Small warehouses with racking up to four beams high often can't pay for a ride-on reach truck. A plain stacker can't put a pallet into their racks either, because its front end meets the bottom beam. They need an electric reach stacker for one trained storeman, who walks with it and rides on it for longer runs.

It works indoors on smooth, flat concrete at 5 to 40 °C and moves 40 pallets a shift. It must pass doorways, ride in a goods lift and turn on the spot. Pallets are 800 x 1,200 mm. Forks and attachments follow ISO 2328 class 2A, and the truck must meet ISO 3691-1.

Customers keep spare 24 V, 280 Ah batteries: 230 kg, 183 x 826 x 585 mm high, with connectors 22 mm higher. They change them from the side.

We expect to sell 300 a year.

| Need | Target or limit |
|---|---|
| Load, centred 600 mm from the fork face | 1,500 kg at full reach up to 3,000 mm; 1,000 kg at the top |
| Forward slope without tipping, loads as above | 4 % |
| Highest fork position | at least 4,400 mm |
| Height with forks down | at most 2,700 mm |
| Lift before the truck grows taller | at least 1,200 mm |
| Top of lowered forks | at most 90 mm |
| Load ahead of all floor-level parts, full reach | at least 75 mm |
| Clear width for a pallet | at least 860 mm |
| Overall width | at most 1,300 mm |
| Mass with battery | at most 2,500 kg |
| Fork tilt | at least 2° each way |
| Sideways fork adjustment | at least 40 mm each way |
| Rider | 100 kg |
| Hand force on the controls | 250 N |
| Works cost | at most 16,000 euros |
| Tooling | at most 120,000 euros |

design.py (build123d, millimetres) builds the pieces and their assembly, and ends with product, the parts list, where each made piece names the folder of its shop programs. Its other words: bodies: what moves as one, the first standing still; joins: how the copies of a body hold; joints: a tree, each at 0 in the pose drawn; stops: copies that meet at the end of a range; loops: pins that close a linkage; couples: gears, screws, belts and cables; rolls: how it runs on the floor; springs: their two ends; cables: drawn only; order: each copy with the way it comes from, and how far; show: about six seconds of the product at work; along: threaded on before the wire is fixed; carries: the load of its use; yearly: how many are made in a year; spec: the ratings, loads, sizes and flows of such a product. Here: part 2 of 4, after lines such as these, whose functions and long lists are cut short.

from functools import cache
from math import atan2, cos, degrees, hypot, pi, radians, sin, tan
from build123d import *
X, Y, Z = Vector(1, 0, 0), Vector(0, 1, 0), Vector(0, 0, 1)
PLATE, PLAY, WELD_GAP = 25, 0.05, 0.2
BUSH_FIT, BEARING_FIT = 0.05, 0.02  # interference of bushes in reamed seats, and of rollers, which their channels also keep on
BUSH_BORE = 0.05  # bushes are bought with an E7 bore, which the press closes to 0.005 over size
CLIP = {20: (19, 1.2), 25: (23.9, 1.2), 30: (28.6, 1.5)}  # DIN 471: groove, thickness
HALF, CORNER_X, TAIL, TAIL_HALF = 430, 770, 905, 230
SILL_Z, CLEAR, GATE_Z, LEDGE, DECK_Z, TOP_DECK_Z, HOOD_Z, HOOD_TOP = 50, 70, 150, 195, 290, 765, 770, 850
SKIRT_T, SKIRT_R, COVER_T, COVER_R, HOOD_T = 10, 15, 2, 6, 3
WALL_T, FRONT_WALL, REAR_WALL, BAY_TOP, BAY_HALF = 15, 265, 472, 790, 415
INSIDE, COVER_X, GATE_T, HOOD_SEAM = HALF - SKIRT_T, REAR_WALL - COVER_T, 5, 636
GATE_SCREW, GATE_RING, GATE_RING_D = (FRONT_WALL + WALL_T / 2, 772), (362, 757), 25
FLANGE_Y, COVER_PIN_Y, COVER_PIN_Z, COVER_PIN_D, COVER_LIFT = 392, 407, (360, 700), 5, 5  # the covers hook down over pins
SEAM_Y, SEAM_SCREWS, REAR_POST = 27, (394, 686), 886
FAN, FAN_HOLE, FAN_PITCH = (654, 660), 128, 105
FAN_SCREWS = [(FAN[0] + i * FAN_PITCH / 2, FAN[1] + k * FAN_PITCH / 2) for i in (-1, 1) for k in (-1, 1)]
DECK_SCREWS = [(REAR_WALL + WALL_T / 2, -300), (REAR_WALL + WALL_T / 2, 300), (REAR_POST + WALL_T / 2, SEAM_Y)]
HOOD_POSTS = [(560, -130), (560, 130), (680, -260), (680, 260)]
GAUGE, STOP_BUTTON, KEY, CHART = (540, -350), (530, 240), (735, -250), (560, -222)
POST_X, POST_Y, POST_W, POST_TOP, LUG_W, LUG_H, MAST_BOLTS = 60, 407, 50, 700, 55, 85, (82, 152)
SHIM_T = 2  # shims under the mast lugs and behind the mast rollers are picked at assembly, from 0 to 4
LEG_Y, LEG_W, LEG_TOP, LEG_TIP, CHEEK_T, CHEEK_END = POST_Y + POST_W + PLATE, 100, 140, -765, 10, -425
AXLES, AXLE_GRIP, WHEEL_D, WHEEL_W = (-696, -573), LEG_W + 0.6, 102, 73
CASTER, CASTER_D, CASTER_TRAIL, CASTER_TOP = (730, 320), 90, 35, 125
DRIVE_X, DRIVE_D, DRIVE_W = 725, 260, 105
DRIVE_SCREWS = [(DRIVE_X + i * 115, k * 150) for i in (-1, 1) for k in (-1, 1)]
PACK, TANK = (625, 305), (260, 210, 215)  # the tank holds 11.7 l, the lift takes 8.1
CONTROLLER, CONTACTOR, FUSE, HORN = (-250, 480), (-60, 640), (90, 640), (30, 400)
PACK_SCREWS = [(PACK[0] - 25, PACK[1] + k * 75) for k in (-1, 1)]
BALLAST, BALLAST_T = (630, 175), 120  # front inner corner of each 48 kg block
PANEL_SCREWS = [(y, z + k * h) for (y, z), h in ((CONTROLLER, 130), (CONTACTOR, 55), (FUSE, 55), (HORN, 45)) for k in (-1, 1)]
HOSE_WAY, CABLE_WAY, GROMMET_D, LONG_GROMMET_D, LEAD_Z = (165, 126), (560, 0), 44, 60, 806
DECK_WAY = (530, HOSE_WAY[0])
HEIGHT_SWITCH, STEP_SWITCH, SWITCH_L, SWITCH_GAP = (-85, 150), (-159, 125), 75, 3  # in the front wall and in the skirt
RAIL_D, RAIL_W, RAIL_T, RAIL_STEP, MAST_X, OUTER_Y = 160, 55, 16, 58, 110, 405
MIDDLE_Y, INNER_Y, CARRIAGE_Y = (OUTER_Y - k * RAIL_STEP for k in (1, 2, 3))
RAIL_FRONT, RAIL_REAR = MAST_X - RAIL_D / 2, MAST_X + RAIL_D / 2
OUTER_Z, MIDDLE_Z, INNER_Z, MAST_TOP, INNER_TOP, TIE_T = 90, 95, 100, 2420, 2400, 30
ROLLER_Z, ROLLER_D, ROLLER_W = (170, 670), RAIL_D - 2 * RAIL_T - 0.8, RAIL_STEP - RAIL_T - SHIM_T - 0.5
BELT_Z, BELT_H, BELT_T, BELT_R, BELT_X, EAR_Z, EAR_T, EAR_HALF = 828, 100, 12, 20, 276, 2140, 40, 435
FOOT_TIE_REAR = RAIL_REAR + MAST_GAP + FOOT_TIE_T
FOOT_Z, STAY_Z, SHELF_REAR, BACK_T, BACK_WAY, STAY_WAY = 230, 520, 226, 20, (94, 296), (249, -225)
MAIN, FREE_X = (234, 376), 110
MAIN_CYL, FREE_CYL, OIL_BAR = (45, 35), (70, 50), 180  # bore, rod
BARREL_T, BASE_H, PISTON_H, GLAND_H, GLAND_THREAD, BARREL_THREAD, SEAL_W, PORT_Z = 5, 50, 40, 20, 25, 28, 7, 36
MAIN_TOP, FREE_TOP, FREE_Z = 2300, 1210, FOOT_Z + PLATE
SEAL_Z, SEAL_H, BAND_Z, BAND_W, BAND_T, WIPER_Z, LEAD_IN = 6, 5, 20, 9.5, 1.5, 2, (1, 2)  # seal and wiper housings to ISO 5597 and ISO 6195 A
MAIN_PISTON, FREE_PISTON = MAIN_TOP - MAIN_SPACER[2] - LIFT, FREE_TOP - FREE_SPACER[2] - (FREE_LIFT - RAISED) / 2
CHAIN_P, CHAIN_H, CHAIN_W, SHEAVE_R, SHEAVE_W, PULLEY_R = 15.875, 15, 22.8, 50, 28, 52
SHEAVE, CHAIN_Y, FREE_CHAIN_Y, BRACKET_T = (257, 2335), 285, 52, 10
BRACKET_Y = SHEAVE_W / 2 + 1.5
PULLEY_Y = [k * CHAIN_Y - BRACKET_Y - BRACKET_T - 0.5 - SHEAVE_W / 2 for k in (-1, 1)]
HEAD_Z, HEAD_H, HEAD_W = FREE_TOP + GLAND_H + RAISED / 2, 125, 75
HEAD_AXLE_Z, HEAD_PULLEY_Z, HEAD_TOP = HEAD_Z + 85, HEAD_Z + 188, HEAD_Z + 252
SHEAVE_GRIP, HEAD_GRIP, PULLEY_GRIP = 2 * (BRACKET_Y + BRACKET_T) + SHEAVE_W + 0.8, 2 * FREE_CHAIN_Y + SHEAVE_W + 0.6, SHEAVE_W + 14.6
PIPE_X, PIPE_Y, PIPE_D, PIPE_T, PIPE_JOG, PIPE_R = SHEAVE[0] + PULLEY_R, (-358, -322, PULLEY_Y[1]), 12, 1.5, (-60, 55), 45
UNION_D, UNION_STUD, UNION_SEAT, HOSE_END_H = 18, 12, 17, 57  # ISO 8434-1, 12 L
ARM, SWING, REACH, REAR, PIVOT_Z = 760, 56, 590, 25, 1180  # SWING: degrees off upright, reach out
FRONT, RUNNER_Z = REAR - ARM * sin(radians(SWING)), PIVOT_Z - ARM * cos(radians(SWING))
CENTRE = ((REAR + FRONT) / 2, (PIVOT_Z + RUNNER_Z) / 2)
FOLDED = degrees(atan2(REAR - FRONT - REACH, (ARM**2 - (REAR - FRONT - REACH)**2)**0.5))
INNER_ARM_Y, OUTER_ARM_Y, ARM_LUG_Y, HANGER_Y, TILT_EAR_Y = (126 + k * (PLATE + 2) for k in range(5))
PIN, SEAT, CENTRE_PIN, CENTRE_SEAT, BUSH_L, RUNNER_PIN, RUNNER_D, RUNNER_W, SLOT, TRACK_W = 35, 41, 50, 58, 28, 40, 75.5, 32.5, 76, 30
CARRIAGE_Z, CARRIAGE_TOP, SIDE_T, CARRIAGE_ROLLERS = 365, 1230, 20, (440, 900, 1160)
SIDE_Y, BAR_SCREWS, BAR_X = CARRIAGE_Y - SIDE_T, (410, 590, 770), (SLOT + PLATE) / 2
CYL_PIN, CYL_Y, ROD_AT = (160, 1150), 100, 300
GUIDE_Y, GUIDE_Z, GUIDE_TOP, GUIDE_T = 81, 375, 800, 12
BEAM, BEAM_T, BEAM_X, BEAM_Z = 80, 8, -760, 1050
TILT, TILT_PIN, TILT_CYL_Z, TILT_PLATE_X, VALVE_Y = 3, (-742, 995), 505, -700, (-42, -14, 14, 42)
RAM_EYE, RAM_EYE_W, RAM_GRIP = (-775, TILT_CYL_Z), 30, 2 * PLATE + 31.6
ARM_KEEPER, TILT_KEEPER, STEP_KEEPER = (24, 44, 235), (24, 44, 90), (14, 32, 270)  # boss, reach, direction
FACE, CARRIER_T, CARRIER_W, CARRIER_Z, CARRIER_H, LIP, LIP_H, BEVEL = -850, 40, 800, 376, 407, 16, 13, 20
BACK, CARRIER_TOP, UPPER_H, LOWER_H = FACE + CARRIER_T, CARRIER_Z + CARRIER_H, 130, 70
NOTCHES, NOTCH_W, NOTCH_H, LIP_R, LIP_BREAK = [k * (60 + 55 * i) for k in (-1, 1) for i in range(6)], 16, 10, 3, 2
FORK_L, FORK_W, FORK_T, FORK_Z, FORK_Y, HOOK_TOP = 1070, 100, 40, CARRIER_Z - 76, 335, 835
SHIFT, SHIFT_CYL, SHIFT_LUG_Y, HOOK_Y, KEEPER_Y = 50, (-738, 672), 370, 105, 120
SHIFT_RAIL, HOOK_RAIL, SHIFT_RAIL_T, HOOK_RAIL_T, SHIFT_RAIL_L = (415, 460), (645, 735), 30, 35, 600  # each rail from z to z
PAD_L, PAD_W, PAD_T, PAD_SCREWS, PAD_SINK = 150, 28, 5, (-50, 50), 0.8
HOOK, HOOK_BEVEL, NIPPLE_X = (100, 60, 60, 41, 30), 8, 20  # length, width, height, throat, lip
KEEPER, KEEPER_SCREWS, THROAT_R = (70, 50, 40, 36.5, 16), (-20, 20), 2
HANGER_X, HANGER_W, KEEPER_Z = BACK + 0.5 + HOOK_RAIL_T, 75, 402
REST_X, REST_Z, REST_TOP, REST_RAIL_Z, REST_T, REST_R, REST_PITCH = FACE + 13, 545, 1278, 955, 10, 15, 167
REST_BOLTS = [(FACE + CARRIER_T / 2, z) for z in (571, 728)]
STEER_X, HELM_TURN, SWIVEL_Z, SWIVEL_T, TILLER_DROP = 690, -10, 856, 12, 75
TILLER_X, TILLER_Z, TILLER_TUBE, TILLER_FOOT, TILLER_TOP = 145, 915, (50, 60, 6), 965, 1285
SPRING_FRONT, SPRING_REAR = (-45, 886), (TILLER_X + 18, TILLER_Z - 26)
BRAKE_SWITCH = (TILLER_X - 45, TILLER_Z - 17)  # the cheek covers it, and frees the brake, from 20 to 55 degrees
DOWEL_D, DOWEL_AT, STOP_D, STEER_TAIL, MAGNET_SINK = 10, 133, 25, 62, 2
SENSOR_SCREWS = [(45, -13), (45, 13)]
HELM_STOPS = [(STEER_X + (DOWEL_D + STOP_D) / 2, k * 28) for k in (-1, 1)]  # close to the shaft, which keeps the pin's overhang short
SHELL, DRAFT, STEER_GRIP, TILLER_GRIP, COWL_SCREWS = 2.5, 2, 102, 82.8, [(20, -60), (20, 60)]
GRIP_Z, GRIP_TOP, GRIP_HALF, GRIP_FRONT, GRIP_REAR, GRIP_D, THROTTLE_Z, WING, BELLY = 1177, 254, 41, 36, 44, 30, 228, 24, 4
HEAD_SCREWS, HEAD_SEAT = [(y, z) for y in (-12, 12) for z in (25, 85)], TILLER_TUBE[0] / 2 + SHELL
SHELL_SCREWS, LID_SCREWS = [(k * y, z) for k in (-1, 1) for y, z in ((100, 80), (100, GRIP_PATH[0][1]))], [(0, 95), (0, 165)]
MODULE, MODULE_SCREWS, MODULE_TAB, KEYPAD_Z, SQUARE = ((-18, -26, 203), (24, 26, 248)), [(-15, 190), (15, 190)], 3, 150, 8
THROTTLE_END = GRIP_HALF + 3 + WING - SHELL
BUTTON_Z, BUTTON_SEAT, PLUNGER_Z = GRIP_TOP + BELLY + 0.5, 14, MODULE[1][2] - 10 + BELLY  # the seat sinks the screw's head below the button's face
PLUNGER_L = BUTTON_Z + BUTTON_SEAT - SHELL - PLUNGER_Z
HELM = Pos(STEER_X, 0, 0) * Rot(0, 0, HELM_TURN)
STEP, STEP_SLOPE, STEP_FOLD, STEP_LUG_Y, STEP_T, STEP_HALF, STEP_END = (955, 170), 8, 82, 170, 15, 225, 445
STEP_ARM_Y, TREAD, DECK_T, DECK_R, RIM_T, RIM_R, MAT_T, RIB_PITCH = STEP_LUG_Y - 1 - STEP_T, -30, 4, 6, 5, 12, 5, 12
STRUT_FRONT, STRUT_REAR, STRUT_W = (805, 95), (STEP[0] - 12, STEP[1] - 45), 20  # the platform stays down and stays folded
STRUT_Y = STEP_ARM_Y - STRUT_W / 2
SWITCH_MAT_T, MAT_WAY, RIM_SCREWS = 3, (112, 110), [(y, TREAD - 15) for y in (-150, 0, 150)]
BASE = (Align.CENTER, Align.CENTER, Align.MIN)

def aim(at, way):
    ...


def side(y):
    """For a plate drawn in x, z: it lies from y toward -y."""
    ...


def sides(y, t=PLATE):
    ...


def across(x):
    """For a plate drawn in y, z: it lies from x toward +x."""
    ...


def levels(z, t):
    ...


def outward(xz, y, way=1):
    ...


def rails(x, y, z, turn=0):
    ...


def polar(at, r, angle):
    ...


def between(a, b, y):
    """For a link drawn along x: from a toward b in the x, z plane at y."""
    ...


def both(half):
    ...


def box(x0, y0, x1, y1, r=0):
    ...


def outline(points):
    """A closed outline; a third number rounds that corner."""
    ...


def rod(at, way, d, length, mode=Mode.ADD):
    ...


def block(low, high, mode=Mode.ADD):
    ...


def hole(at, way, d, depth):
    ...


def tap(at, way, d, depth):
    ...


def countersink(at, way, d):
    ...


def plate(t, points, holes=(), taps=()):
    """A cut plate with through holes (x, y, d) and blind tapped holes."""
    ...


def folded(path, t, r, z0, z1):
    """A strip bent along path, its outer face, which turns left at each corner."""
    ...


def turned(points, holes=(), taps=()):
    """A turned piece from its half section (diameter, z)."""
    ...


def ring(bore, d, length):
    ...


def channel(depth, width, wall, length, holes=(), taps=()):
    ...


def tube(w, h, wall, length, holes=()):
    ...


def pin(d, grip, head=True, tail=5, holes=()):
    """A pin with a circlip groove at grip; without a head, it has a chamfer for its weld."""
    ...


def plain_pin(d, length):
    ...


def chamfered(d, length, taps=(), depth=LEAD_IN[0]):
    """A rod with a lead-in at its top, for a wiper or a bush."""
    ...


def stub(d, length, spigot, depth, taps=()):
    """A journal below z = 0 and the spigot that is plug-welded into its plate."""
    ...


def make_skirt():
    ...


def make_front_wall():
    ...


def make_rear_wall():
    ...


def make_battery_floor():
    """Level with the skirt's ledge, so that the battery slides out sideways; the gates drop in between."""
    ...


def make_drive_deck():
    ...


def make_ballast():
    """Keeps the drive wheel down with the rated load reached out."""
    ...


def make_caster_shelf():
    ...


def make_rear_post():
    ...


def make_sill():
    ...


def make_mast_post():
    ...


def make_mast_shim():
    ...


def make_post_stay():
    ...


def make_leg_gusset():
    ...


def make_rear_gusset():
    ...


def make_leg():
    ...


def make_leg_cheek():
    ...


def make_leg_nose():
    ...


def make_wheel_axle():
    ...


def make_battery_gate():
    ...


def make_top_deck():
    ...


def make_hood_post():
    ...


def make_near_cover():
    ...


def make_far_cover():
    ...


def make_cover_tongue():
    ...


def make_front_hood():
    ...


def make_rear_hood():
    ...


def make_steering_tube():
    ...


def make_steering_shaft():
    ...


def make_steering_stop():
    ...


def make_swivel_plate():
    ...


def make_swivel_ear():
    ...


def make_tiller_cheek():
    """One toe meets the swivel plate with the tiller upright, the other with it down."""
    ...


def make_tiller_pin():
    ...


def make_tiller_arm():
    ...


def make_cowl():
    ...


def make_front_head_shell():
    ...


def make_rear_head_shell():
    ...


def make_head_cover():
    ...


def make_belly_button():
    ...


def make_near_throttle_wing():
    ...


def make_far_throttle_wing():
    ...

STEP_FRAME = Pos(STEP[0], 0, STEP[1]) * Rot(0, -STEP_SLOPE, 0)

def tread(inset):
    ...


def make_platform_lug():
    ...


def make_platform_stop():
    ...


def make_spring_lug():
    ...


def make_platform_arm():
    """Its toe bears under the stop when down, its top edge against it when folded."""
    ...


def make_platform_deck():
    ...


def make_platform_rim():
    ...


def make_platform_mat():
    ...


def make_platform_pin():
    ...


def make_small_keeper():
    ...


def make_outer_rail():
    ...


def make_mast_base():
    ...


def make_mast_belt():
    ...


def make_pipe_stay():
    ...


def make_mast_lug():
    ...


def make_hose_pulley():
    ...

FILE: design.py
def make_crosshead():
    with BuildPart() as p:
        Box(70, HEAD_W, HEAD_H, align=BASE)
        hole((0, 0, 0), Z, FREE_CYL[1], 30)
        hole((0, -HEAD_W / 2, HEAD_AXLE_Z - HEAD_Z), Y, 30, HEAD_W)
        hole((35, 0, 15), -X, 10, 15)
    return p.part


def make_head_axle():
    return pin(30, HEAD_GRIP)

def make_pulley_cheek():
    return plate(6, [(FREE_X - 33, HEAD_Z + HEAD_H), (FREE_X + 28, HEAD_Z + HEAD_H), (FREE_X + 28, HEAD_TOP), (FREE_X - 33, HEAD_TOP)], [(FREE_X, HEAD_PULLEY_Z, 30)])


def make_pulley_roof():
    return plate(6, box(FREE_X - 40, -28, FREE_X + 30, 28, 3))


def make_pulley_pin():
    return pin(30, PULLEY_GRIP)


# ---------------------------------------------------------------- reach unit
def rod_eye(swing):
    return polar((REAR, PIVOT_Z), ROD_AT, 270 - swing)


def reach_length(swing):
    return hypot(*(a - b for a, b in zip(rod_eye(swing), CYL_PIN)))


def make_carriage_side():
    points = [(-45, CARRIAGE_Z), (RAIL_REAR - 4, CARRIAGE_Z), (RAIL_REAR - 4, CARRIAGE_TOP), (48, CARRIAGE_TOP), (48, 900, 30), (-45, 815, 10)]
    return plate(SIDE_T, points, [(MAST_X, z, 40) for z in CARRIAGE_ROLLERS] + [(REAR - BAR_X, z, 11) for z in BAR_SCREWS])


def make_carriage_top():
    return plate(SIDE_T, both([(-25, CARRIAGE_Y, 10), (RAIL_REAR - 4, CARRIAGE_Y), (RAIL_REAR - 4, 82), (46, 82, 10)]))


def make_carriage_foot():
    return plate(PLATE, both([(-50, CARRIAGE_Y), (42, CARRIAGE_Y), (42, 100), (80, 76, 15), (80, 33, 15), (42, 20)]), [(FREE_X - SHEAVE_R, k * FREE_CHAIN_Y, 17) for k in (-1, 1)])


def make_guide_bar():
    """The runner's whole tread bears on the rolled face of the plate."""
    return plate(PLATE, box(-TRACK_W / 2, CARRIAGE_Z, TRACK_W / 2, GUIDE_TOP))


def make_wear_bar():
    """Its toe stops the runner with the reach out; with the reach in, the cylinders bottom."""
    high, toe = RUNNER_Z + RUNNER_D / 2, BAR_X + 15
    return plate(SIDE_T, [(-PLATE / 2, CARRIAGE_Z), (PLATE / 2, CARRIAGE_Z), (PLATE / 2, high, 10), (toe, high), (toe, high + 20), (-PLATE / 2, high + 20)], [(0, z, 10) for z in BAR_SCREWS])


def make_pivot_lug():
    with BuildPart() as p:
        add(plate(PLATE, [(REAR - 42, CARRIAGE_TOP), (REAR - 42, PIVOT_Z - 42, 35), (REAR + 42, PIVOT_Z - 42, 35), (REAR + 42, CARRIAGE_TOP)], [(REAR, PIVOT_Z, PIN)]))
        hole((REAR + 42, PIVOT_Z, PLATE / 2), -X, 10, 30)
    return p.part


def make_cylinder_lug():
    x, z = CYL_PIN
    return plate(PLATE, [(x - 55, CARRIAGE_TOP), (x - 26, z - 30, 20), (x + 26, z - 30, 20), (x + 26, CARRIAGE_TOP)], [(x, z, 25)])


def make_top_shaft():
    return chamfered(PIN - PLAY, 2 * (INNER_ARM_Y + PLATE))


def make_cylinder_pin():
    return pin(25, PLATE + 51, head=False)


def arm(holes):
    end = ARM / 2 + 40
    return plate(PLATE, both([(-end, 36, 30), (0, 84, 200), (end, 36, 30)]), [(ARM / 2, 0, SEAT), (-ARM / 2, 0, RUNNER_PIN), *holes])


def make_inner_arm():
    return arm([(0, 0, 40), (ARM / 2 - ROD_AT, 0, 25)])


def make_outer_arm():
    return arm([(0, 0, CENTRE_SEAT)])


def make_arm_tie():
    return plate(WALL_T, box(ARM / 2 - 260, -INNER_ARM_Y, ARM / 2 - 65, INNER_ARM_Y))


def make_centre_pin():
    return stub(CENTRE_PIN - PLAY, BUSH_L + 1, 40, 20, [((0, 0, -BUSH_L - 1), Z, 10, 22)])


def make_centre_cap():
    return turned([(11, 0), (72, 0), (72, 5), (66, 8), (22.4, 8), (11, 2.3)])


def make_runner_stub():
    """One diameter without a step, tight in its arm and plug-welded behind."""
    d, length, depth = RUNNER_PIN + BEARING_FIT, RUNNER_W - 3, PLATE - 4
    return turned([(0, -length), (d - 2, -length), (d, 1 - length), (d, depth - 1), (d - 2, depth), (0, depth)])


def make_front_pin():
    return plain_pin(PIN, 2 * PLATE + 8)


def make_tilt_pin():
    return plain_pin(PIN, 3 * PLATE + 9)


def make_front_guide():
    return channel(SLOT + 2 * GUIDE_T, 40, GUIDE_T, GUIDE_TOP - GUIDE_Z)


def make_frame_side():
    return plate(SIDE_T, [(-712, GUIDE_Z), (FRONT + 50, GUIDE_Z), (FRONT + 50, GUIDE_TOP), (FRONT - 10, GUIDE_TOP), (BEAM_X + BEAM, 880, 40), (BEAM_X + BEAM, BEAM_Z), (-750, BEAM_Z),
                          (-750, 800, 10), (-728, 785, 10), (-728, 735, 10), (-686, 722, 15), (-686, 630, 15), (-742, 610, 10), (-742, 490, 15), (-712, 470, 15)])


def make_front_beam():
    return tube(BEAM, BEAM, BEAM_T, 2 * TILT_EAR_Y, [((0, -BEAM / 2, TILT_EAR_Y + y), Y, 8) for y in (-30, 30)])


def make_arm_lug():
    x = BEAM_X + BEAM
    return plate(PLATE, [(-778, BEAM_Z), (x, BEAM_Z), (x, BEAM_Z + BEAM), (FRONT - 22, PIVOT_Z + 48, 30), (FRONT + 48, PIVOT_Z + 22, 32), (-642, 962, 20), (-778, 955, 30)],
                 [(FRONT, PIVOT_Z, PIN), (*TILT_PIN, PIN), (*polar((FRONT, PIVOT_Z), *ARM_KEEPER[1:]), 8)])


def make_tilt_ear():
    top = BEAM_Z + BEAM
    return plate(PLATE, [(-780, 953, 32), (-704, 953, 32), (BEAM_X + BEAM + 4, BEAM_Z, 20), (BEAM_X + BEAM + 4, top + 4, 6), (BEAM_X - 2, top + 4, 15), (-780, BEAM_Z, 30)],
                 [(*TILT_PIN, PIN), (*polar(TILT_PIN, *TILT_KEEPER[1:]), 8)])


def make_frame_foot():
    half = GUIDE_Y - SIDE_T
    return plate(SIDE_T, both([(-712, half), (FRONT + 58, half, 30)]))


def make_tilt_plate():
    half = GUIDE_Y - SIDE_T
    return plate(SIDE_T, box(-half, GUIDE_Z + SIDE_T, half, 600), [(0, TILT_CYL_Z, 81), *[(0, TILT_CYL_Z + k * 60, 10) for k in (-1, 1)]])


# ---------------------------------------------------------------- carrier, forks, backrest
def make_hanger():
    return plate(PLATE, [(HANGER_X, 390, 5), (HANGER_X + HANGER_W, 390, 10), (HANGER_X + HANGER_W, TILT_PIN[1] + 38, 30), (HANGER_X, TILT_PIN[1] + 38, 30)], [(*TILT_PIN, SEAT), (*SHIFT_CYL, 36)])


def pad_taps(place):
    return [((place * Pos(k * HOOK_Y + x, 0)).position, -Plane(place).z_dir, 5, 9) for k in (-1, 1) for x in PAD_SCREWS]


# The wear plates' seats, each in its rail's own frame: on top of the hook rail, behind it, and in front of the shift rail
TOP_SEAT, REAR_SEAT = Pos(0, HOOK_RAIL[1], HOOK_RAIL_T / 2) * Rot(-90, 0, 0), Pos(0, HOOK_RAIL[1] - PAD_W / 2, HOOK_RAIL_T)
LOWER_SEAT = Pos(0, SHIFT_RAIL[0] + 2 + PAD_W / 2, 0) * Rot(180, 0, 0)


def make_shift_rail():
    return plate(SHIFT_RAIL_T, box(-SHIFT_RAIL_L / 2, SHIFT_RAIL[0], SHIFT_RAIL_L / 2, SHIFT_RAIL[1]), taps=pad_taps(LOWER_SEAT))


def make_hook_rail():
    return plate(HOOK_RAIL_T, box(-SHIFT_RAIL_L / 2, HOOK_RAIL[0], SHIFT_RAIL_L / 2, HOOK_RAIL[1]), taps=pad_taps(TOP_SEAT) + pad_taps(REAR_SEAT))


def make_push_plate():
    """The tilt rod pushes and pulls by a pin in its slot."""
    (x, z), front, r = RAM_EYE, HANGER_X - SHIFT_RAIL_T, 15.1
    with BuildPart() as p:
        add(plate(PLATE, [(front, SHIFT_RAIL[1]), (HANGER_X, SHIFT_RAIL[1]), (x + 30, z - 28, 20), (x + 30, z + 35, 20), (HANGER_X, HOOK_RAIL[0]), (front, HOOK_RAIL[0])]))
        add(plate(PLATE, box(x - r, z - r - 3, x + r, z + r + 3, 14)), mode=Mode.SUBTRACT)
    return p.part


def make_ram_pin():
    return pin(30, RAM_GRIP)

def carrier_bar(height, notches=(), taps=()):
    """Standing upright: length along x, the lip on top at y = 0."""
    foot = LIP + LIP_H * tan(radians(BEVEL))
    with BuildPart() as p:
        extrude(across(-CARRIER_W / 2) * outline([(0, 0), (CARRIER_T, 0), (CARRIER_T, height - LIP_H), (foot, height - LIP_H, LIP_R), (LIP, height), (LIP_BREAK, height), (0, height - LIP_BREAK)]), CARRIER_W, dir=X)
        for x in notches:
            block((x - NOTCH_W / 2, 0, height - NOTCH_H), (x + NOTCH_W / 2, CARRIER_T, height), Mode.SUBTRACT)
        for t in taps:
            tap(*t)
    return p.part

def make_upper_bar():
    ends = [((k * CARRIER_W / 2, CARRIER_T / 2, REST_BOLTS[1][1] - CARRIER_TOP + UPPER_H), -X * k, 12, 24) for k in (-1, 1)]
    return carrier_bar(UPPER_H, NOTCHES, [*ends, ((0, CARRIER_T - 9, UPPER_H - LIP_H), -Z, 8, 20)])


def make_lower_bar():
    return carrier_bar(LOWER_H, taps=[((k * KEEPER_Y + x, CARRIER_T, CARRIER_Z + LOWER_H - KEEPER_Z), -Y, 10, 20) for k in (-1, 1) for x in KEEPER_SCREWS])


def make_carrier_post():
    return plate(PLATE, box(FACE, CARRIER_Z + LOWER_H, BACK, CARRIER_TOP - UPPER_H), [(*REST_BOLTS[0], 12)])


def hook_bar(length, width, height, throat, lip, bevel=0, holes=()):
    """Lying on its back, with its root at y = 0 and its lip on top."""
    floor = height - lip
    root = [(bevel, floor), (0, floor - bevel), (0, bevel), (bevel, 0)] if bevel else [(0, floor), (0, 0)]
    with BuildPart() as p:
        extrude(across(-length / 2) * outline([(width, 0), (width, height), (throat, height), (throat, floor, THROAT_R), *root]), length, dir=X)
        for h in holes:
            hole(*h)
    return p.part


def make_shift_hook():
    """Its root is bevelled on both sides for the weld; grease reaches the wear plates through it."""
    return hook_bar(*HOOK, HOOK_BEVEL, [((0, NIPPLE_X, 0), Z, 6, HOOK[2])])


def make_shift_keeper():
    """Hooks under and behind the shift rail, for when the fork tips are pushed up."""
    return hook_bar(*KEEPER, holes=[((x, 0, (KEEPER[2] - KEEPER[4]) / 2), Y, 11, KEEPER[1]) for x in KEEPER_SCREWS])


def make_shift_lug():
    x, z = SHIFT_CYL
    return plate(PLATE, [(BACK, z - 18), (x + 20, z - 18, 15), (x + 20, z + 20, 15), (BACK, z + 70)], [(x, z, 13.5)])


HOOP_PATH = [(CARRIER_W / 2 + REST_T, REST_Z), (CARRIER_W / 2 + REST_T, REST_TOP), (-CARRIER_W / 2 - REST_T, REST_TOP), (-CARRIER_W / 2 - REST_T, REST_Z)]


def make_backrest_hoop():
    with BuildPart() as p:
        add(folded(HOOP_PATH, REST_T, REST_R, -35, 35))
        for x, z in REST_BOLTS:
            hole((HOOP_PATH[2][0], z, x - REST_X), X, 13.5, CARRIER_W + 2 * REST_T)
    return p.part


def make_backrest_rail():
    return plate(REST_T, box(REST_X - 20, -CARRIER_W / 2, REST_X + 20, CARRIER_W / 2))


def make_backrest_bar():
    return plate(REST_T, box(REST_X - 16, REST_RAIL_Z + REST_T, REST_X + 16, REST_TOP - REST_T))


# ---------------------------------------------------------------- bought parts
@cache
def screw(kind, d, length):
    head = {"ISO4762": (1.5 * d + (d < 12), d), "ISO7380": ((1.9 if d < 6 else 1.75) * d, 0.55 * d), "TAPPING": (9.1, 4)}
    with BuildPart() as p:
        rod((0, 0, 0), -Z, d, length)
        if kind == "ISO4017":
            hexagon((0, 0, 0), Z, 1.5 * d, 0.625 * d)
        elif kind == "ISO10642":
            add(Rot(180, 0, 0) * Solid.make_cone(1.12 * d, d / 2, 0.62 * d))
        elif kind in head:
            rod((0, 0, 0), Z, *head[kind])
    return p.part


def unit(*features):
    """A bought part from rods and blocks, each with its arguments."""
    with BuildPart() as p:
        for feature, *sizes in features:
            feature(*sizes)
    return p.part


def hexagon(at, way, flats, height):
    extrude(aim(at, way) * outline([polar((0, 0), flats / 3**0.5, 60 * k) for k in range(6)]), height)


def nut(d, flats, height):
    return unit((hexagon, (0, 0, 0), Z, flats, height), (hole, (0, 0, 0), Z, d, height))


def circlip(d):
    return unit((add, ring(CLIP[d][0], CLIP[d][0] + 0.23 * d, CLIP[d][1])), (block, (0, -1.5, 0), (d, 1.5, 2), Mode.SUBTRACT))


def track_roller(bore, d, width, rim):
    return turned([(bore, 0), (bore + 12, 0), (bore + 12, 2), (d - 4, 2), (d, 4), (d, rim - 2), (d - 4, rim), (d - 30, width), (0, width), (0, width - 3), (bore, width - 3)])


def tyre(bore, d, width, hub):
    w, h = width / 2, hub / 2
    return turned([(bore, -h), (bore + 14, -h), (bore + 14, 2 - w), (d - 26, 2 - w), (d - 26, -w), (d - 6, -w), (d, 3 - w), (d, w - 3), (d - 6, w), (d - 26, w), (d - 26, w - 2), (bore + 14, w - 2), (bore + 14, h), (bore, h)])


def caster_fork():
    r = CASTER_D / 2
    cheek = plate(5, [(-32, 104), (-22, 62), (CASTER_TRAIL - 5, r - 20, 14), (CASTER_TRAIL + 22, r + 2, 14), (32, 104)])
    return unit(*[(add, place * cheek) for place in sides(23, 5)], (block, (-32, -28, 98), (32, 28, 104)), (rod, (0, 0, 104), Z, 64, 8), (rod, (CASTER_TRAIL, -32, r), Y, 16, 64))


def drive_motor():
    """Flange, slewing ring, traction motor, brake, and the steering motor with its encoder."""
    flange = plate(20, box(-140, -175, 140, 175, 25), [(x - DRIVE_X, y, 13.5) for x, y in DRIVE_SCREWS])
    return unit((add, flange), (rod, (0, 0, 20), Z, 260, 35), (rod, (0, 0, 55), Z, 200, 250), (rod, (0, 0, 305), Z, 140, 50), (rod, (-70, -145, 20), Z, 56, 190),
                (rod, (-70, -145, 210), Z, 40, 25), (block, (-125, -35, 220), (-90, 35, 280)))


def drive_gearbox():
    r = DRIVE_D / 2
    return unit((rod, (0, 0, DRIVE_D + 8), Z, 270, DECK_Z - DRIVE_D - 8.1), (rod, (0, 58, r), Y, 130, 60), (block, (-50, 58, r), (50, 112, DRIVE_D + 10)), (rod, (0, -50, r), Y, 60, 110))


def power_pack():
    """Tank with its filler, valve manifold and motor."""
    w, d, h = TANK
    return unit((block, (-w / 2, -d / 2, 0), (w / 2, d / 2, h)), (rod, (100, 70, h), Z, 40, 25), (block, (-65, -65, h), (65, 65, h + 55)), (rod, (0, 0, h + 55), Z, 128, 175),
                *[(hole, (x - PACK[0], y - PACK[1], 0), Z, 12, 20) for x, y in PACK_SCREWS])


def port_valve():
    return unit((rod, (0, 0, -11), Z, 14, 40), (hexagon, (0, 0, 3), Z, 19, 10), (hole, (0, 0, -11), Z, 8, 40))


def cable_gland():
    return unit((rod, (0, 0, -8), Z, 12, 30), (hexagon, (0, 0, 0), Z, 15, 3.5), (rod, (0, 0, 5.5), Z, 16.7, 11), (hole, (0, 0, -8), Z, 6, 30))


def u_cup(bore):
    """Open toward the oil below it."""
    root, lip = bore - 2 * SEAL_H, bore + 1.2
    return turned([(root, 0), (root + 3, 0), (root + 4, 4.5), (lip - 4, 4.5), (lip - 3, 0), (lip, 0), (lip, SEAL_W), (root, SEAL_W)])


def grommet(t, d=GROMMET_D, rims=(4, 4)):
    bore, back, front = d - 6, d + 2 * rims[0], d + 2 * rims[1]
    return turned([(bore, -1.5), (back, -1.5), (back, 0), (d, 0), (d, t), (front, t), (front, t + 1.5), (bore, t + 1.5)])


def wave_spring(bore, d, t, height):
    """Four waves, drawn as straight folds."""
    waves = [(k * d / 3.2, (height - t) * (k % 2)) for k in range(-2, 3)]
    return unit((add, side(d / 2) * plate(d, waves + [(x, z + t) for x, z in waves[::-1]]) & ring(bore, d, height)))


def panel_unit(w, h, depth):
    return unit((add, plate(4, box(-w / 2, -h - 10, w / 2, h + 10), [(0, k * h, 6.6) for k in (-1, 1)])), (block, (-w / 2, 12 - h, 4), (w / 2, h - 12, depth)))


def fan():
    corners = [(x - FAN[0], z - FAN[1], 3.8) for x, z in FAN_SCREWS]
    blades = [(add, Rot(0, 0, 72 * k) * Pos(36, 0, 11) * Rot(25, 0, 0) * Box(34, 26, 2)) for k in range(5)]
    return unit((add, plate(25, box(-60, -60, 60, 60, 5), corners)), (hole, (0, 0, 0), Z, 114, 21), (rod, (0, 0, 3), Z, 44, 20), *blades)


def fan_guard():
    with BuildPart() as p:
        for d in range(24, 125, 14):
            add(ring(d - 2, d + 2, 2))
        with PolarLocations(0, 2, 45, 180):
            Box(FAN_PITCH * 2**0.5, 4, 2, align=BASE)
        for x, z in FAN_SCREWS:
            rod((x - FAN[0], z - FAN[1], 0), Z, 11, 2)
            hole((x - FAN[0], z - FAN[1], 0), Z, 5, 2)
    return p.part


def panel_switch(*above):
    return unit((rod, (0, 0, 0), -Z, 22, 45), *above)


def gas_spring(a, b, eye):
    length = hypot(b[0] - a[0], b[1] - a[1])
    ends = [f for x in (0, length) for f in ((rod, (x, 0, -eye[1] / 2), Z, 18, eye[1]), (hole, (x, 0, -eye[1] / 2), Z, eye[0], eye[1]))]
    return unit((rod, (6, 0, 0), X, 8, length - 12), (rod, (14, 0, 0), X, 18, 95), *ends)


def leaf_chain(length):  # the run that always hangs straight; what passes over the sheave is two plain strands
    with BuildPart() as p:
        links = int(length / CHAIN_P)
        block((-4, 2 - CHAIN_W / 2, 0), (4, CHAIN_W / 2 - 2, links * CHAIN_P))
        for k in range(links):
            rod((0, -CHAIN_W / 2, (k + 0.5) * CHAIN_P), Y, CHAIN_H, CHAIN_W)
    return p.part


def fork():
    """A forged arm with its two ISO 2328 class 2A hooks."""
    face, top, lip, rise = FACE - FORK_T, FORK_Z + FORK_T, FACE + LIP + 1, 11
    slant, tip = rise * tan(radians(BEVEL)), FACE - FORK_T - FORK_L
    points = [(tip, top, 4), (tip, top - 12, 4), (tip + 510, FORK_Z), (FACE, FORK_Z, 25), (FACE, 335), (BACK, 342, 8), (BACK, CARRIER_Z - 2 + rise), (lip + slant, CARRIER_Z - 2 + rise), (lip, CARRIER_Z - 2),
              (FACE, CARRIER_Z - 2), (FACE, CARRIER_TOP), (lip, CARRIER_TOP), (lip + slant, CARRIER_TOP - rise), (BACK, CARRIER_TOP - rise), (BACK - 10, HOOK_TOP, 8), (face, HOOK_TOP, 10), (face, top, 18)]
    with BuildPart() as p:
        add(plate(FORK_W, points))
        hole((FACE + LIP / 2, HOOK_TOP, FORK_W / 2), -Y, 20, HOOK_TOP - CARRIER_TOP)
    return p.part


def wear_plate():
    with BuildPart() as p:
        add(plate(PAD_T, box(-PAD_L / 2, -PAD_W / 2, PAD_L / 2, PAD_W / 2), [(x, 0, 5.5) for x in PAD_SCREWS]))
        for x in PAD_SCREWS:
            hole((x, 0, PAD_T), -Z, 11.2, PAD_SINK)
            countersink((x, 0, PAD_T - PAD_SINK), -Z, 5)
    return p.part


def stud_fitting(*features):
    """The M18 x 1.5 stud end of an ISO 8434-1 fitting, and what stands on it."""
    return unit((rod, (0, 0, 0), -Z, UNION_D, UNION_STUD), (hexagon, (0, 0, 0), Z, 24, 8), *features, (hole, (0, 0, -UNION_STUD), Z, PIPE_D - 2 * PIPE_T, 100))


REACH_STROKE = reach_length(SWING) - reach_length(FOLDED)


def reach_barrel():
    return unit((rod, (0, 0, -25), Z, 44, 50), (rod, (15, 0, 0), X, 48, 205), (hole, (0, 0, -25), Z, 25, 50), (hole, (50, 0, 0), X, 40, 130), (hole, (50, 0, 0), X, 20.1, 170))


def reach_rod():
    length, start = reach_length(SWING), 50 + REACH_STROKE
    return unit((rod, (start, 0, 0), X, 39.9, 30), (rod, (start, 0, 0), X, 20, length - start), (rod, (length, 0, -25), Z, 44, 50), (hole, (length, 0, -25), Z, 25, 50))


TILT_STROKE = (TILT_PIN[1] - TILT_CYL_Z) * tan(radians(TILT))


def tilt_barrel():
    flange = plate(15, box(-45, -75, 45, 75, 15), [(0, k * 60, 11) for k in (-1, 1)])
    return unit((add, flange), (rod, (0, 0, 15), Z, 80, 115), (hole, (0, 0, 30), Z, 60, 2 * TILT_STROKE + 30), (hole, (0, 0, 0), Z, RAM_EYE_W + 0.1, 30))


def tilt_rod():
    eye, w = RAM_EYE[0] - TILT_PLATE_X + 15, RAM_EYE_W
    return unit((rod, (0, 0, 30 + TILT_STROKE), Z, 59.9, 30), (rod, (0, 0, eye + 18), Z, w, 15 + TILT_STROKE - eye), (rod, (-w / 2, 0, eye), X, 52, w), (hole, (-w / 2, 0, eye), X, 30, w))


def shift_barrel():
    return unit((rod, (0, 0, 0), Z, 36, PLATE), (rod, (0, 0, 0), -Z, 60, 2 * SHIFT + 70), (hole, (0, 0, -20), -Z, 50, 2 * SHIFT + 30), (hole, (0, 0, -20), Z, 25.1, 50))


def shift_rod():
    tip = SHIFT_LUG_Y - HANGER_Y
    return unit((rod, (0, 0, -20 - SHIFT), -Z, 49.9, 30), (rod, (0, 0, -20 - SHIFT), Z, 25, tip + 20 + SHIFT), (hole, (0, 0, tip), -Z, 12, 26))


def valve_block():
    ports = [f for y in VALVE_Y for f in ((hexagon, (25, y, -50), -Z, 19, 16), (rod, (25, y, -50), -Z, 15, 50))] + [(rod, (-20, y, -50), -Z, 14, 15) for y in VALVE_Y]
    return unit((block, (-30, -56, -50), (40, 56, 0)), *ports, *[(hole, (0, y, 0), -Z, 9, 50) for y in (-30, 30)])


def steering_sensor():
    return unit((rod, (0, 0, -72), Z, 50, 30), (block, (10, -21, -66), (55, 21, -42)), (block, (36, -21, -42), (55, 21, 0)), (hole, (0, 0, -42), -Z, 34, 25),
                *[(hole, (x, y, 0), -Z, 6.6, 66) for x, y in SENSOR_SCREWS])


def tiller_module():
    (x, y, z), top, s = MODULE[0], MODULE[1][2], SQUARE / 2 + PLAY
    return unit((block, *MODULE), (block, (x, y, z - 22), (x + MODULE_TAB, -y, z)), *[(hole, (x, *at), X, 5.3, MODULE_TAB) for at in MODULE_SCREWS], (hole, (0, y, THROTTLE_Z), Y, 10.1, -2 * y),
                (block, (-s, -s, top - 10), (s, s, top), Mode.SUBTRACT))


def throttle_shaft():
    s = SQUARE / 2
    return unit((rod, (0, -GRIP_HALF - 3, 0), Y, 10, 2 * GRIP_HALF + 6), (block, (-s, -THROTTLE_END, -s), (s, THROTTLE_END, s)), *[(hole, (0, k * THROTTLE_END, 0), Y * -k, 4, 8) for k in (-1, 1)])


def belly_plunger():
    s = SQUARE / 2
    return unit((block, (-s, -s, 0), (s, s, PLUNGER_L)), (hole, (0, 0, PLUNGER_L), -Z, 4, 8))


def keypad():
    """Lift and lower, reach, tilt and side shift each way, and the horn."""
    return unit((add, plate(3, box(-30, -40, 30, 40, 5))), *[(rod, (19 * i, 24 * k, 3), Z, 15, 1.5) for i in (-1, 0, 1) for k in (-1, 0, 1)])


if __name__ == "__main__":
    def flags(at, y, flag):
        return [place * Pos(*at) * Rot(0, 0, flag[2]) for place in sides(y, 5)]

    def flag_screws(at, y, flag):
        return outward(polar(at, *flag[1:]), y + 5)

    def up(points, z, way=Z):
        return [aim((x, y, z), way) for x, y in points]

    def mirrored(x, y):
        return [(x, -y), (x, y)]

    def spread(places, piece):
        return [place * piece for place in places]

    arm_out = OUTER_ARM_Y + PLATE
    head = HELM * Pos(TILLER_X, 0, GRIP_Z)
    inner_arm, outer_arm = (Pos(*CENTRE) * Rot(0, 0, 90 + k * SWING) for k in (-1, 1))
    wheels = [aim((x, k * (LEG_Y + LEG_W / 2), WHEEL_D / 2), Y * -k) for k in (-1, 1) for x in AXLES]
    casters = [Pos(x, y, 0) for x, y in mirrored(*CASTER)]
    rollers = [p for y, heights in ((MIDDLE_Y, ROLLER_Z), (INNER_Y, ROLLER_Z), (CARRIAGE_Y, CARRIAGE_ROLLERS)) for k in (0, 1) for z in heights for p in outward((MAST_X, z), y)[k:k + 1]]
    runners = outward((FRONT, RUNNER_Z), INNER_ARM_Y, -1) + outward((REAR, RUNNER_Z), arm_out)
    sheaves = [aim((SHEAVE[0], k * CHAIN_Y - SHEAVE_W / 2, SHEAVE[1]), Y) for k in (-1, 1)] + outward((FREE_X, HEAD_AXLE_Z), FREE_CHAIN_Y - SHEAVE_W / 2)
    sheave_pins = [aim((SHEAVE[0], BRACKET_Y + BRACKET_T - CHAIN_Y, SHEAVE[1]), -Y), aim((SHEAVE[0], PULLEY_Y[1] - SHEAVE_W / 2 - 0.3, SHEAVE[1]), Y)]
    head_axle, pulley_pin = aim((FREE_X, -HEAD_GRIP / 2, HEAD_AXLE_Z), Y), aim((FREE_X, -SHEAVE_W / 2 - 7, HEAD_PULLEY_Z), Y)
    steering, tiller_pin = HELM * Pos(0, 0, SWIVEL_Z - 4) * Rot(180, 0, 0), HELM * aim((TILLER_X, -41, TILLER_Z), Y)
    cylinder_pins = outward(CYL_PIN, INNER_ARM_Y + PLATE, -1) + outward(rod_eye(SWING), INNER_ARM_Y + PLATE, -1)
    mains = [Pos(x, y, 0) * Rot(0, 0, 0 if y < 0 else 180) for x, y in mirrored(*MAIN)]
    free, flip = Pos(FREE_X, 0, 0), Rot(180, 0, 0)
    anchors = [(x, y, z, t) for (at, z, t) in (((SHEAVE[0] + SHEAVE_R, CHAIN_Y), EAR_Z, EAR_T), ((SHEAVE[0] - SHEAVE_R, CHAIN_Y), FOOT_Z, PLATE),
               ((FREE_X + SHEAVE_R, FREE_CHAIN_Y), STAY_Z, PLATE), ((FREE_X - SHEAVE_R, FREE_CHAIN_Y), CARRIAGE_Z - PLATE, PLATE)) for x, y in mirrored(*at)]
    latches = [Pos(FACE + LIP / 2, k * FORK_Y, HOOK_TOP) for k in (-1, 1)]
    tilt_cylinder, shift_cylinder = across(TILT_PLATE_X - 15) * Pos(0, TILT_CYL_Z), aim((SHIFT_CYL[0], -HANGER_Y, SHIFT_CYL[1]), -Y)
    washers = up(HOOD_POSTS, HOOD_TOP) + [head * aim((-HEAD_SEAT, *at), -X) for at in HEAD_SCREWS] + [HELM * p for p in up(COWL_SCREWS, SWIVEL_Z + SWIVEL_T + SHELL)]
    panel = across(REAR_WALL + WALL_T)

    pistons = [p * Pos(0, 0, MAIN_PISTON - PISTON_H) * flip for p in mains] + [free * Pos(0, 0, FREE_PISTON - PISTON_H) * flip]
    free_base, brake_switch = free * Pos(0, 0, FREE_Z) * Rot(0, 0, -45), HELM * aim((BRAKE_SWITCH[0], 31, BRAKE_SWITCH[1]), Y)

    ports = [p * aim((0, MAIN_CYL[0] / 2 + BARREL_T, OUTER_Z + PORT_Z), Y) for p in mains] + [free_base * aim((0, FREE_CYL[0] / 2 + BARREL_T, PORT_Z), Y)]
    bush = {d: ring(d + BUSH_BORE, seat + BUSH_FIT, BUSH_L) for d, seat in ((30, 36), (PIN, SEAT), (CENTRE_PIN, CENTRE_SEAT))}
    pulley, ram_pin = make_hose_pulley(), aim((RAM_EYE[0], 0.3 - RAM_GRIP / 2, RAM_EYE[1]), Y)
    hook_rail, shift_rail = across(HANGER_X - HOOK_RAIL_T), across(HANGER_X - SHIFT_RAIL_T)
    pads = [seat * Pos(k * HOOK_Y, 0) for seat in (hook_rail * TOP_SEAT, hook_rail * REAR_SEAT, shift_rail * LOWER_SEAT) for k in (-1, 1)]
    hooks = [Plane((BACK, k * HOOK_Y, HOOK_RAIL[1] + PAD_T + HOOK[2] - HOOK[4]), Y, -Z).location for k in (-1, 1)]
    switches = [aim((FOOT_TIE_REAR + SWITCH_GAP, *HEIGHT_SWITCH), X), aim((STEP[0] - 30 - SWITCH_GAP, *STEP_SWITCH), -X)]
    switch_nuts = [aim((x, *at), X) for at, faces in ((HEIGHT_SWITCH, (FRONT_WALL - 4, FRONT_WALL + WALL_T)), (STEP_SWITCH, (TAIL, TAIL - SKIRT_T - 4))) for x in faces]

    assembly = Compound(children=[
        Pos() * make_skirt(),  # Skirt
        across(FRONT_WALL) * make_front_wall(),  # Front wall
        across(REAR_WALL) * make_rear_wall(),  # Rear wall
        Pos(0, 0, LEDGE - WALL_T) * make_battery_floor(),  # Battery floor
        Pos(0, 0, DECK_Z - 20) * make_drive_deck(),  # Drive deck
        *spread(levels(DECK_Z - 20 - BALLAST_T, BALLAST_T), make_ballast()),  # Ballast
        *spread(levels(CASTER_TOP, 20), make_caster_shelf()),  # Caster shelf
        across(REAR_POST) * make_rear_post(),  # Rear post
        Pos(0, 0, SILL_Z) * make_sill(),  # Sill
        *spread(sides(POST_Y, POST_W), make_mast_post()),  # Mast post
        *spread(levels(POST_TOP - 20, 20), make_post_stay()),  # Post stay
        *spread(sides(LEG_Y - PLATE), make_leg_gusset()),  # Leg gusset
        *spread(levels(110, WALL_T), make_rear_gusset()),  # Rear gusset
        *spread(levels(CLEAR, LEG_TOP - CLEAR), make_leg()),  # Leg
        *spread([sides(y, CHEEK_T)[k] for k in (0, 1) for y in (LEG_Y + LEG_W - CHEEK_T, LEG_Y)], make_leg_cheek()),  # Leg cheek
        *spread([across(LEG_TIP) * Pos(k * (LEG_Y + LEG_W / 2), 0) for k in (-1, 1)], make_leg_nose()),  # Leg nose
        *spread([p * Pos(0, 0, -LEG_W / 2) for p in wheels], make_wheel_axle()),  # Wheel axle
        *spread(wheels, tyre(20, WHEEL_D, WHEEL_W, LEG_W - 2 * CHEEK_T - 1)),  # Load wheel
        *spread([p * Pos(0, 0, AXLE_GRIP - LEG_W / 2) for p in wheels] + [tiller_pin * Pos(0, 0, TILLER_GRIP)], circlip(20)),  # Clip 20
        *spread(casters, unit((rod, (0, 0, 112.1), Z, 60, CASTER_TOP - 112.1), (rod, (0, 0, CASTER_TOP), Z, 16, 20))),  # Caster stem
        *spread(casters, caster_fork()),  # Caster fork
        *spread([p * aim((CASTER_TRAIL, 0, CASTER_D / 2), Y) for p in casters], tyre(16.1, CASTER_D, 40, 45)),  # Caster wheel
        Pos(DRIVE_X, 0, DECK_Z) * drive_motor(),  # Drive motor
        Pos(DRIVE_X, 0, 0) * drive_gearbox(),  # Drive gearbox
        aim((DRIVE_X, 0, DRIVE_D / 2), Y) * tyre(60.1, DRIVE_D, DRIVE_W, DRIVE_W),  # Drive wheel
        *spread(up(DRIVE_SCREWS, DECK_Z + 20), screw("ISO4762", 12, 40)),  # Frame screw
        Pos(*PACK, DECK_Z) * power_pack(),  # Power pack
        *spread(up(PACK_SCREWS, DECK_Z - 20, -Z), screw("ISO4762", 12, 35)),  # Pack screw
        panel * Pos(*CONTROLLER) * panel_unit(200, 130, 85),  # Controller
        panel * Pos(*CONTACTOR) * panel_unit(60, 55, 60),  # Contactor
        panel * Pos(*FUSE) * panel_unit(40, 55, 35),  # Fuse
        panel * Pos(*HORN) * panel_unit(70, 45, 45),  # Horn
        *spread(switches, ring(0, 12, SWITCH_L)),  # Proximity switch
        *spread(switch_nuts, nut(12, 17, 4)),  # Proximity nut
        *spread([across(x) * Pos(*HOSE_WAY) for x in (FRONT_WALL, REAR_WALL)] + [Pos(*CABLE_WAY, TOP_DECK_Z - WALL_T)], grommet(WALL_T)),  # Grommet
        *spread([Pos(*DECK_WAY, DECK_Z - 20), across(RAIL_REAR) * Pos(*BACK_WAY)], grommet(BACK_T, LONG_GROMMET_D)),  # Long grommet
        *spread([panel * Pos(y, z, 4) for y, z in PANEL_SCREWS], screw("ISO4762", 6, 16)),  # Panel screw
        Pos() * unit((block, (FRONT_WALL + WALL_T + 2, -BAY_HALF + 2, LEDGE), (COVER_X - 5, BAY_HALF - 2, BAY_TOP - 10)), (block, (375, -30, BAY_TOP - 10), (445, 30, BAY_TOP + 12))),  # Battery
        *spread(sides(BAY_HALF, GATE_T), make_battery_gate()),  # Battery gate
        *spread(outward(GATE_RING, BAY_HALF), grommet(GATE_T, GATE_RING_D, (0.8, 5))),  # Gate ring
        *spread(outward(GATE_SCREW, BAY_HALF + GATE_T) + [aim((TAIL, SEAM_Y, z), X) for z in SEAM_SCREWS], screw("ISO7380", 8, 20)),  # Cover screw
        Pos() * make_near_cover(),  # Near cover
        Pos() * make_far_cover(),  # Far cover
        across(TAIL - 2 * COVER_T) * make_cover_tongue(),  # Cover tongue
        *spread([aim((REAR_WALL - 4, k * COVER_PIN_Y, z), X) for k in (-1, 1) for z in COVER_PIN_Z], ring(0, COVER_PIN_D, 16)),  # Cover pin
        *spread(up(HOOD_POSTS, HOOD_TOP + 1.6), screw("ISO7380", 6, 16)),  # Hood screw
        *spread(washers, ring(6.4, 12, 1.6)),  # Washer
        side(COVER_T + 2 - HALF) * Pos(*FAN) * fan_guard(),  # Fan guard
        side(COVER_T + 2 - HALF) * Pos(*FAN) * flip * fan(),  # Fan
        *spread([aim((x, -HALF, z), -Y) for x, z in FAN_SCREWS], screw("TAPPING", 4.8, 16)),  # Fan screw
        Pos(0, 0, TOP_DECK_Z - WALL_T) * make_top_deck(),  # Top deck
        *spread(up(DECK_SCREWS, TOP_DECK_Z), screw("ISO4762", 8, 30)),  # Deck screw
        *spread(up(HOOD_POSTS, TOP_DECK_Z), make_hood_post()),  # Hood post
        Pos() * make_front_hood(),  # Front hood
        Pos() * make_rear_hood(),  # Rear hood
        Pos(*GAUGE, HOOD_TOP) * panel_switch((rod, (0, 0, 0), Z, 76, 5)),  # Battery gauge
        Pos(*CHART, HOOD_TOP) * plate(1, box(-55, -75, 55, 75, 5)),  # Load chart
        Pos(*STOP_BUTTON, HOOD_TOP) * panel_switch((rod, (0, 0, 0), Z, 28, 22), (rod, (0, 0, 22), Z, 40, 12)),  # Emergency stop
        Pos(*KEY, HOOD_TOP) * panel_switch((rod, (0, 0, 0), Z, 30, 6), (block, (-11, -2, 6), (11, 2, 20))),  # Key switch
        *spread(up([GAUGE, STOP_BUTTON, KEY], HOOD_TOP - HOOD_T, -Z), nut(22, 28, 6)),  # Panel nut

        Pos(STEER_X, 0, TOP_DECK_Z - WALL_T) * make_steering_tube(),  # Steering tube
        steering * make_steering_shaft(),  # Steering shaft
        Pos(STEER_X, 0, HOOD_TOP) * wave_spring(31, 38, 0.8, 2.4),  # Helm spring
        steering * aim((15, 0, DOWEL_AT), -X) * ring(6.5, DOWEL_D, 50),  # Steering dowel
        *spread(up(HELM_STOPS, TOP_DECK_Z - WALL_T, -Z), make_steering_stop()),  # Steering stop
        steering * Pos(0, 0, STEER_GRIP + STEER_TAIL - MAGNET_SINK) * ring(0, 10, 3),  # Steering magnet
        Pos(STEER_X, 0, TOP_DECK_Z - WALL_T) * steering_sensor(),  # Steering sensor
        *spread([aim((STEER_X + x, y, TOP_DECK_Z - WALL_T - 66), -Z) for x, y in SENSOR_SCREWS], screw("ISO4762", 6, 80)),  # Sensor screw
        HELM * Pos(0, 0, SWIVEL_Z) * make_swivel_plate(),  # Swivel plate
        *spread([HELM * p for p in sides(31, 10)], make_swivel_ear()),  # Swivel ear
        brake_switch * ring(0, 8, 30),  # Brake switch
        brake_switch * Pos(0, 0, 10) * nut(8, 13, 4),  # Switch nut
        HELM * make_cowl(),  # Cowl
        *spread([HELM * p * Pos(TILLER_X, TILLER_Z) for p in sides(20, 10)], make_tiller_cheek()),  # Tiller cheek
        tiller_pin * make_tiller_pin(),  # Tiller pin
        HELM * Pos(TILLER_X, 0, TILLER_FOOT) * make_tiller_arm(),  # Tiller arm
        HELM * aim((SPRING_FRONT[0], -40, SPRING_FRONT[1]), Y) * ring(0, 10, 80),  # Front dowel
        HELM * aim((SPRING_REAR[0], -30, SPRING_REAR[1]), Y) * ring(0, 10, 60),  # Rear dowel
        HELM * between(SPRING_FRONT, SPRING_REAR, 0) * gas_spring(SPRING_FRONT, SPRING_REAR, (10.1, 38)),  # Tiller spring
        head * Rot(0, 0, 180) * across(0) * make_front_head_shell(),  # Front head shell
        head * across(0) * make_rear_head_shell(),  # Rear head shell
        *spread([p * Pos(0, 0, 1.6) for p in washers[4:]], screw("ISO7380", 6, 12)),  # Head screw
        *spread([head * aim((-SHELL, *at), -X) for at in SHELL_SCREWS] + [head * aim((GRIP_REAR - SHELL, *at), -X) for at in LID_SCREWS] + [head * aim((MODULE[0][0] + MODULE_TAB, *at), X) for at in MODULE_SCREWS], screw("TAPPING", 4.8, 13)),  # Shell screw
        head * across(GRIP_REAR) * make_head_cover(),  # Head cover
        head * tiller_module(),  # Tiller module
        head * Pos(0, 0, THROTTLE_Z) * throttle_shaft(),  # Throttle shaft
        head * Pos(0, 0, PLUNGER_Z) * belly_plunger(),  # Belly plunger
        head * side(-GRIP_HALF - 3) * Pos(0, THROTTLE_Z) * make_near_throttle_wing(),  # Near throttle wing
        head * side(GRIP_HALF + 3) * Pos(0, THROTTLE_Z) * Rot(0, 180, 0) * make_far_throttle_wing(),  # Far throttle wing
        *spread([head * p for p in outward((0, THROTTLE_Z), THROTTLE_END + SHELL)], screw("ISO7380", 4, 8)),  # Wing screw
        head * Rot(0, 0, 180) * across(GRIP_FRONT) * Pos(0, KEYPAD_Z) * keypad(),  # Keypad
        head * Pos(0, 0, BUTTON_Z) * make_belly_button(),  # Belly button
        head * Pos(0, 0, BUTTON_Z + BUTTON_SEAT) * screw("ISO7380", 4, 8),  # Button screw

        *spread(sides(STEP_LUG_Y, STEP_T), make_platform_lug()),  # Platform lug
        Pos(0, 0, STEP[1] + 30) * make_platform_stop(),  # Platform stop
        sides(STEP_ARM_Y, STEP_T)[1] * make_spring_lug(),  # Spring lug
        *spread([p * Pos(*STEP) for p in sides(STEP_ARM_Y, STEP_T)], make_platform_arm()),  # Platform arm
        STEP_FRAME * make_platform_deck(),  # Platform deck
        STEP_FRAME * make_platform_rim(),  # Platform rim
        *spread([STEP_FRAME * aim((STEP_END, *at), X) for at in RIM_SCREWS], screw("ISO7380", 6, 8)),  # Rim screw
        STEP_FRAME * Pos(0, 0, TREAD) * plate(SWITCH_MAT_T, both(tread(RIM_T + 1))),  # Switch mat
        STEP_FRAME * Pos(0, 0, TREAD + SWITCH_MAT_T) * make_platform_mat(),  # Platform mat
        *spread(outward(STEP, STEP_LUG_Y + STEP_T + 5, -1), make_platform_pin()),  # Platform pin
        *spread(flags(STEP, STEP_LUG_Y + STEP_T, STEP_KEEPER), make_small_keeper()),  # Small keeper
        between(STRUT_FRONT, STRUT_REAR, STRUT_Y) * gas_spring(STRUT_FRONT, STRUT_REAR, (10.1, STRUT_W - 1)),  # Platform spring
        *spread([aim((x, STEP_ARM_Y, z), -Y) for x, z in (STRUT_FRONT, STRUT_REAR)], unit((rod, (0, 0, 0), -Z, 8, 13), (rod, (0, 0, 0), Z, 10, STRUT_W), (rod, (0, 0, STRUT_W), Z, 16, 7))),  # Spring screw

        *spread(rails(MAST_X, OUTER_Y, OUTER_Z), make_outer_rail()),  # Outer rail
        Pos(0, 0, CLEAR) * make_mast_base(),  # Mast base
        Pos() * make_mast_belt(),  # Mast belt
        Pos(0, 0, BELT_Z) * make_pipe_stay(),  # Pipe stay
        Pos(*STAY_WAY, BELT_Z + 6) * cable_gland(),  # Cable gland
        *spread(sides(OUTER_Y, LUG_W), make_mast_lug()),  # Mast lug
        *spread(levels(POST_TOP, SHIM_T), make_mast_shim()),  # Mast shim
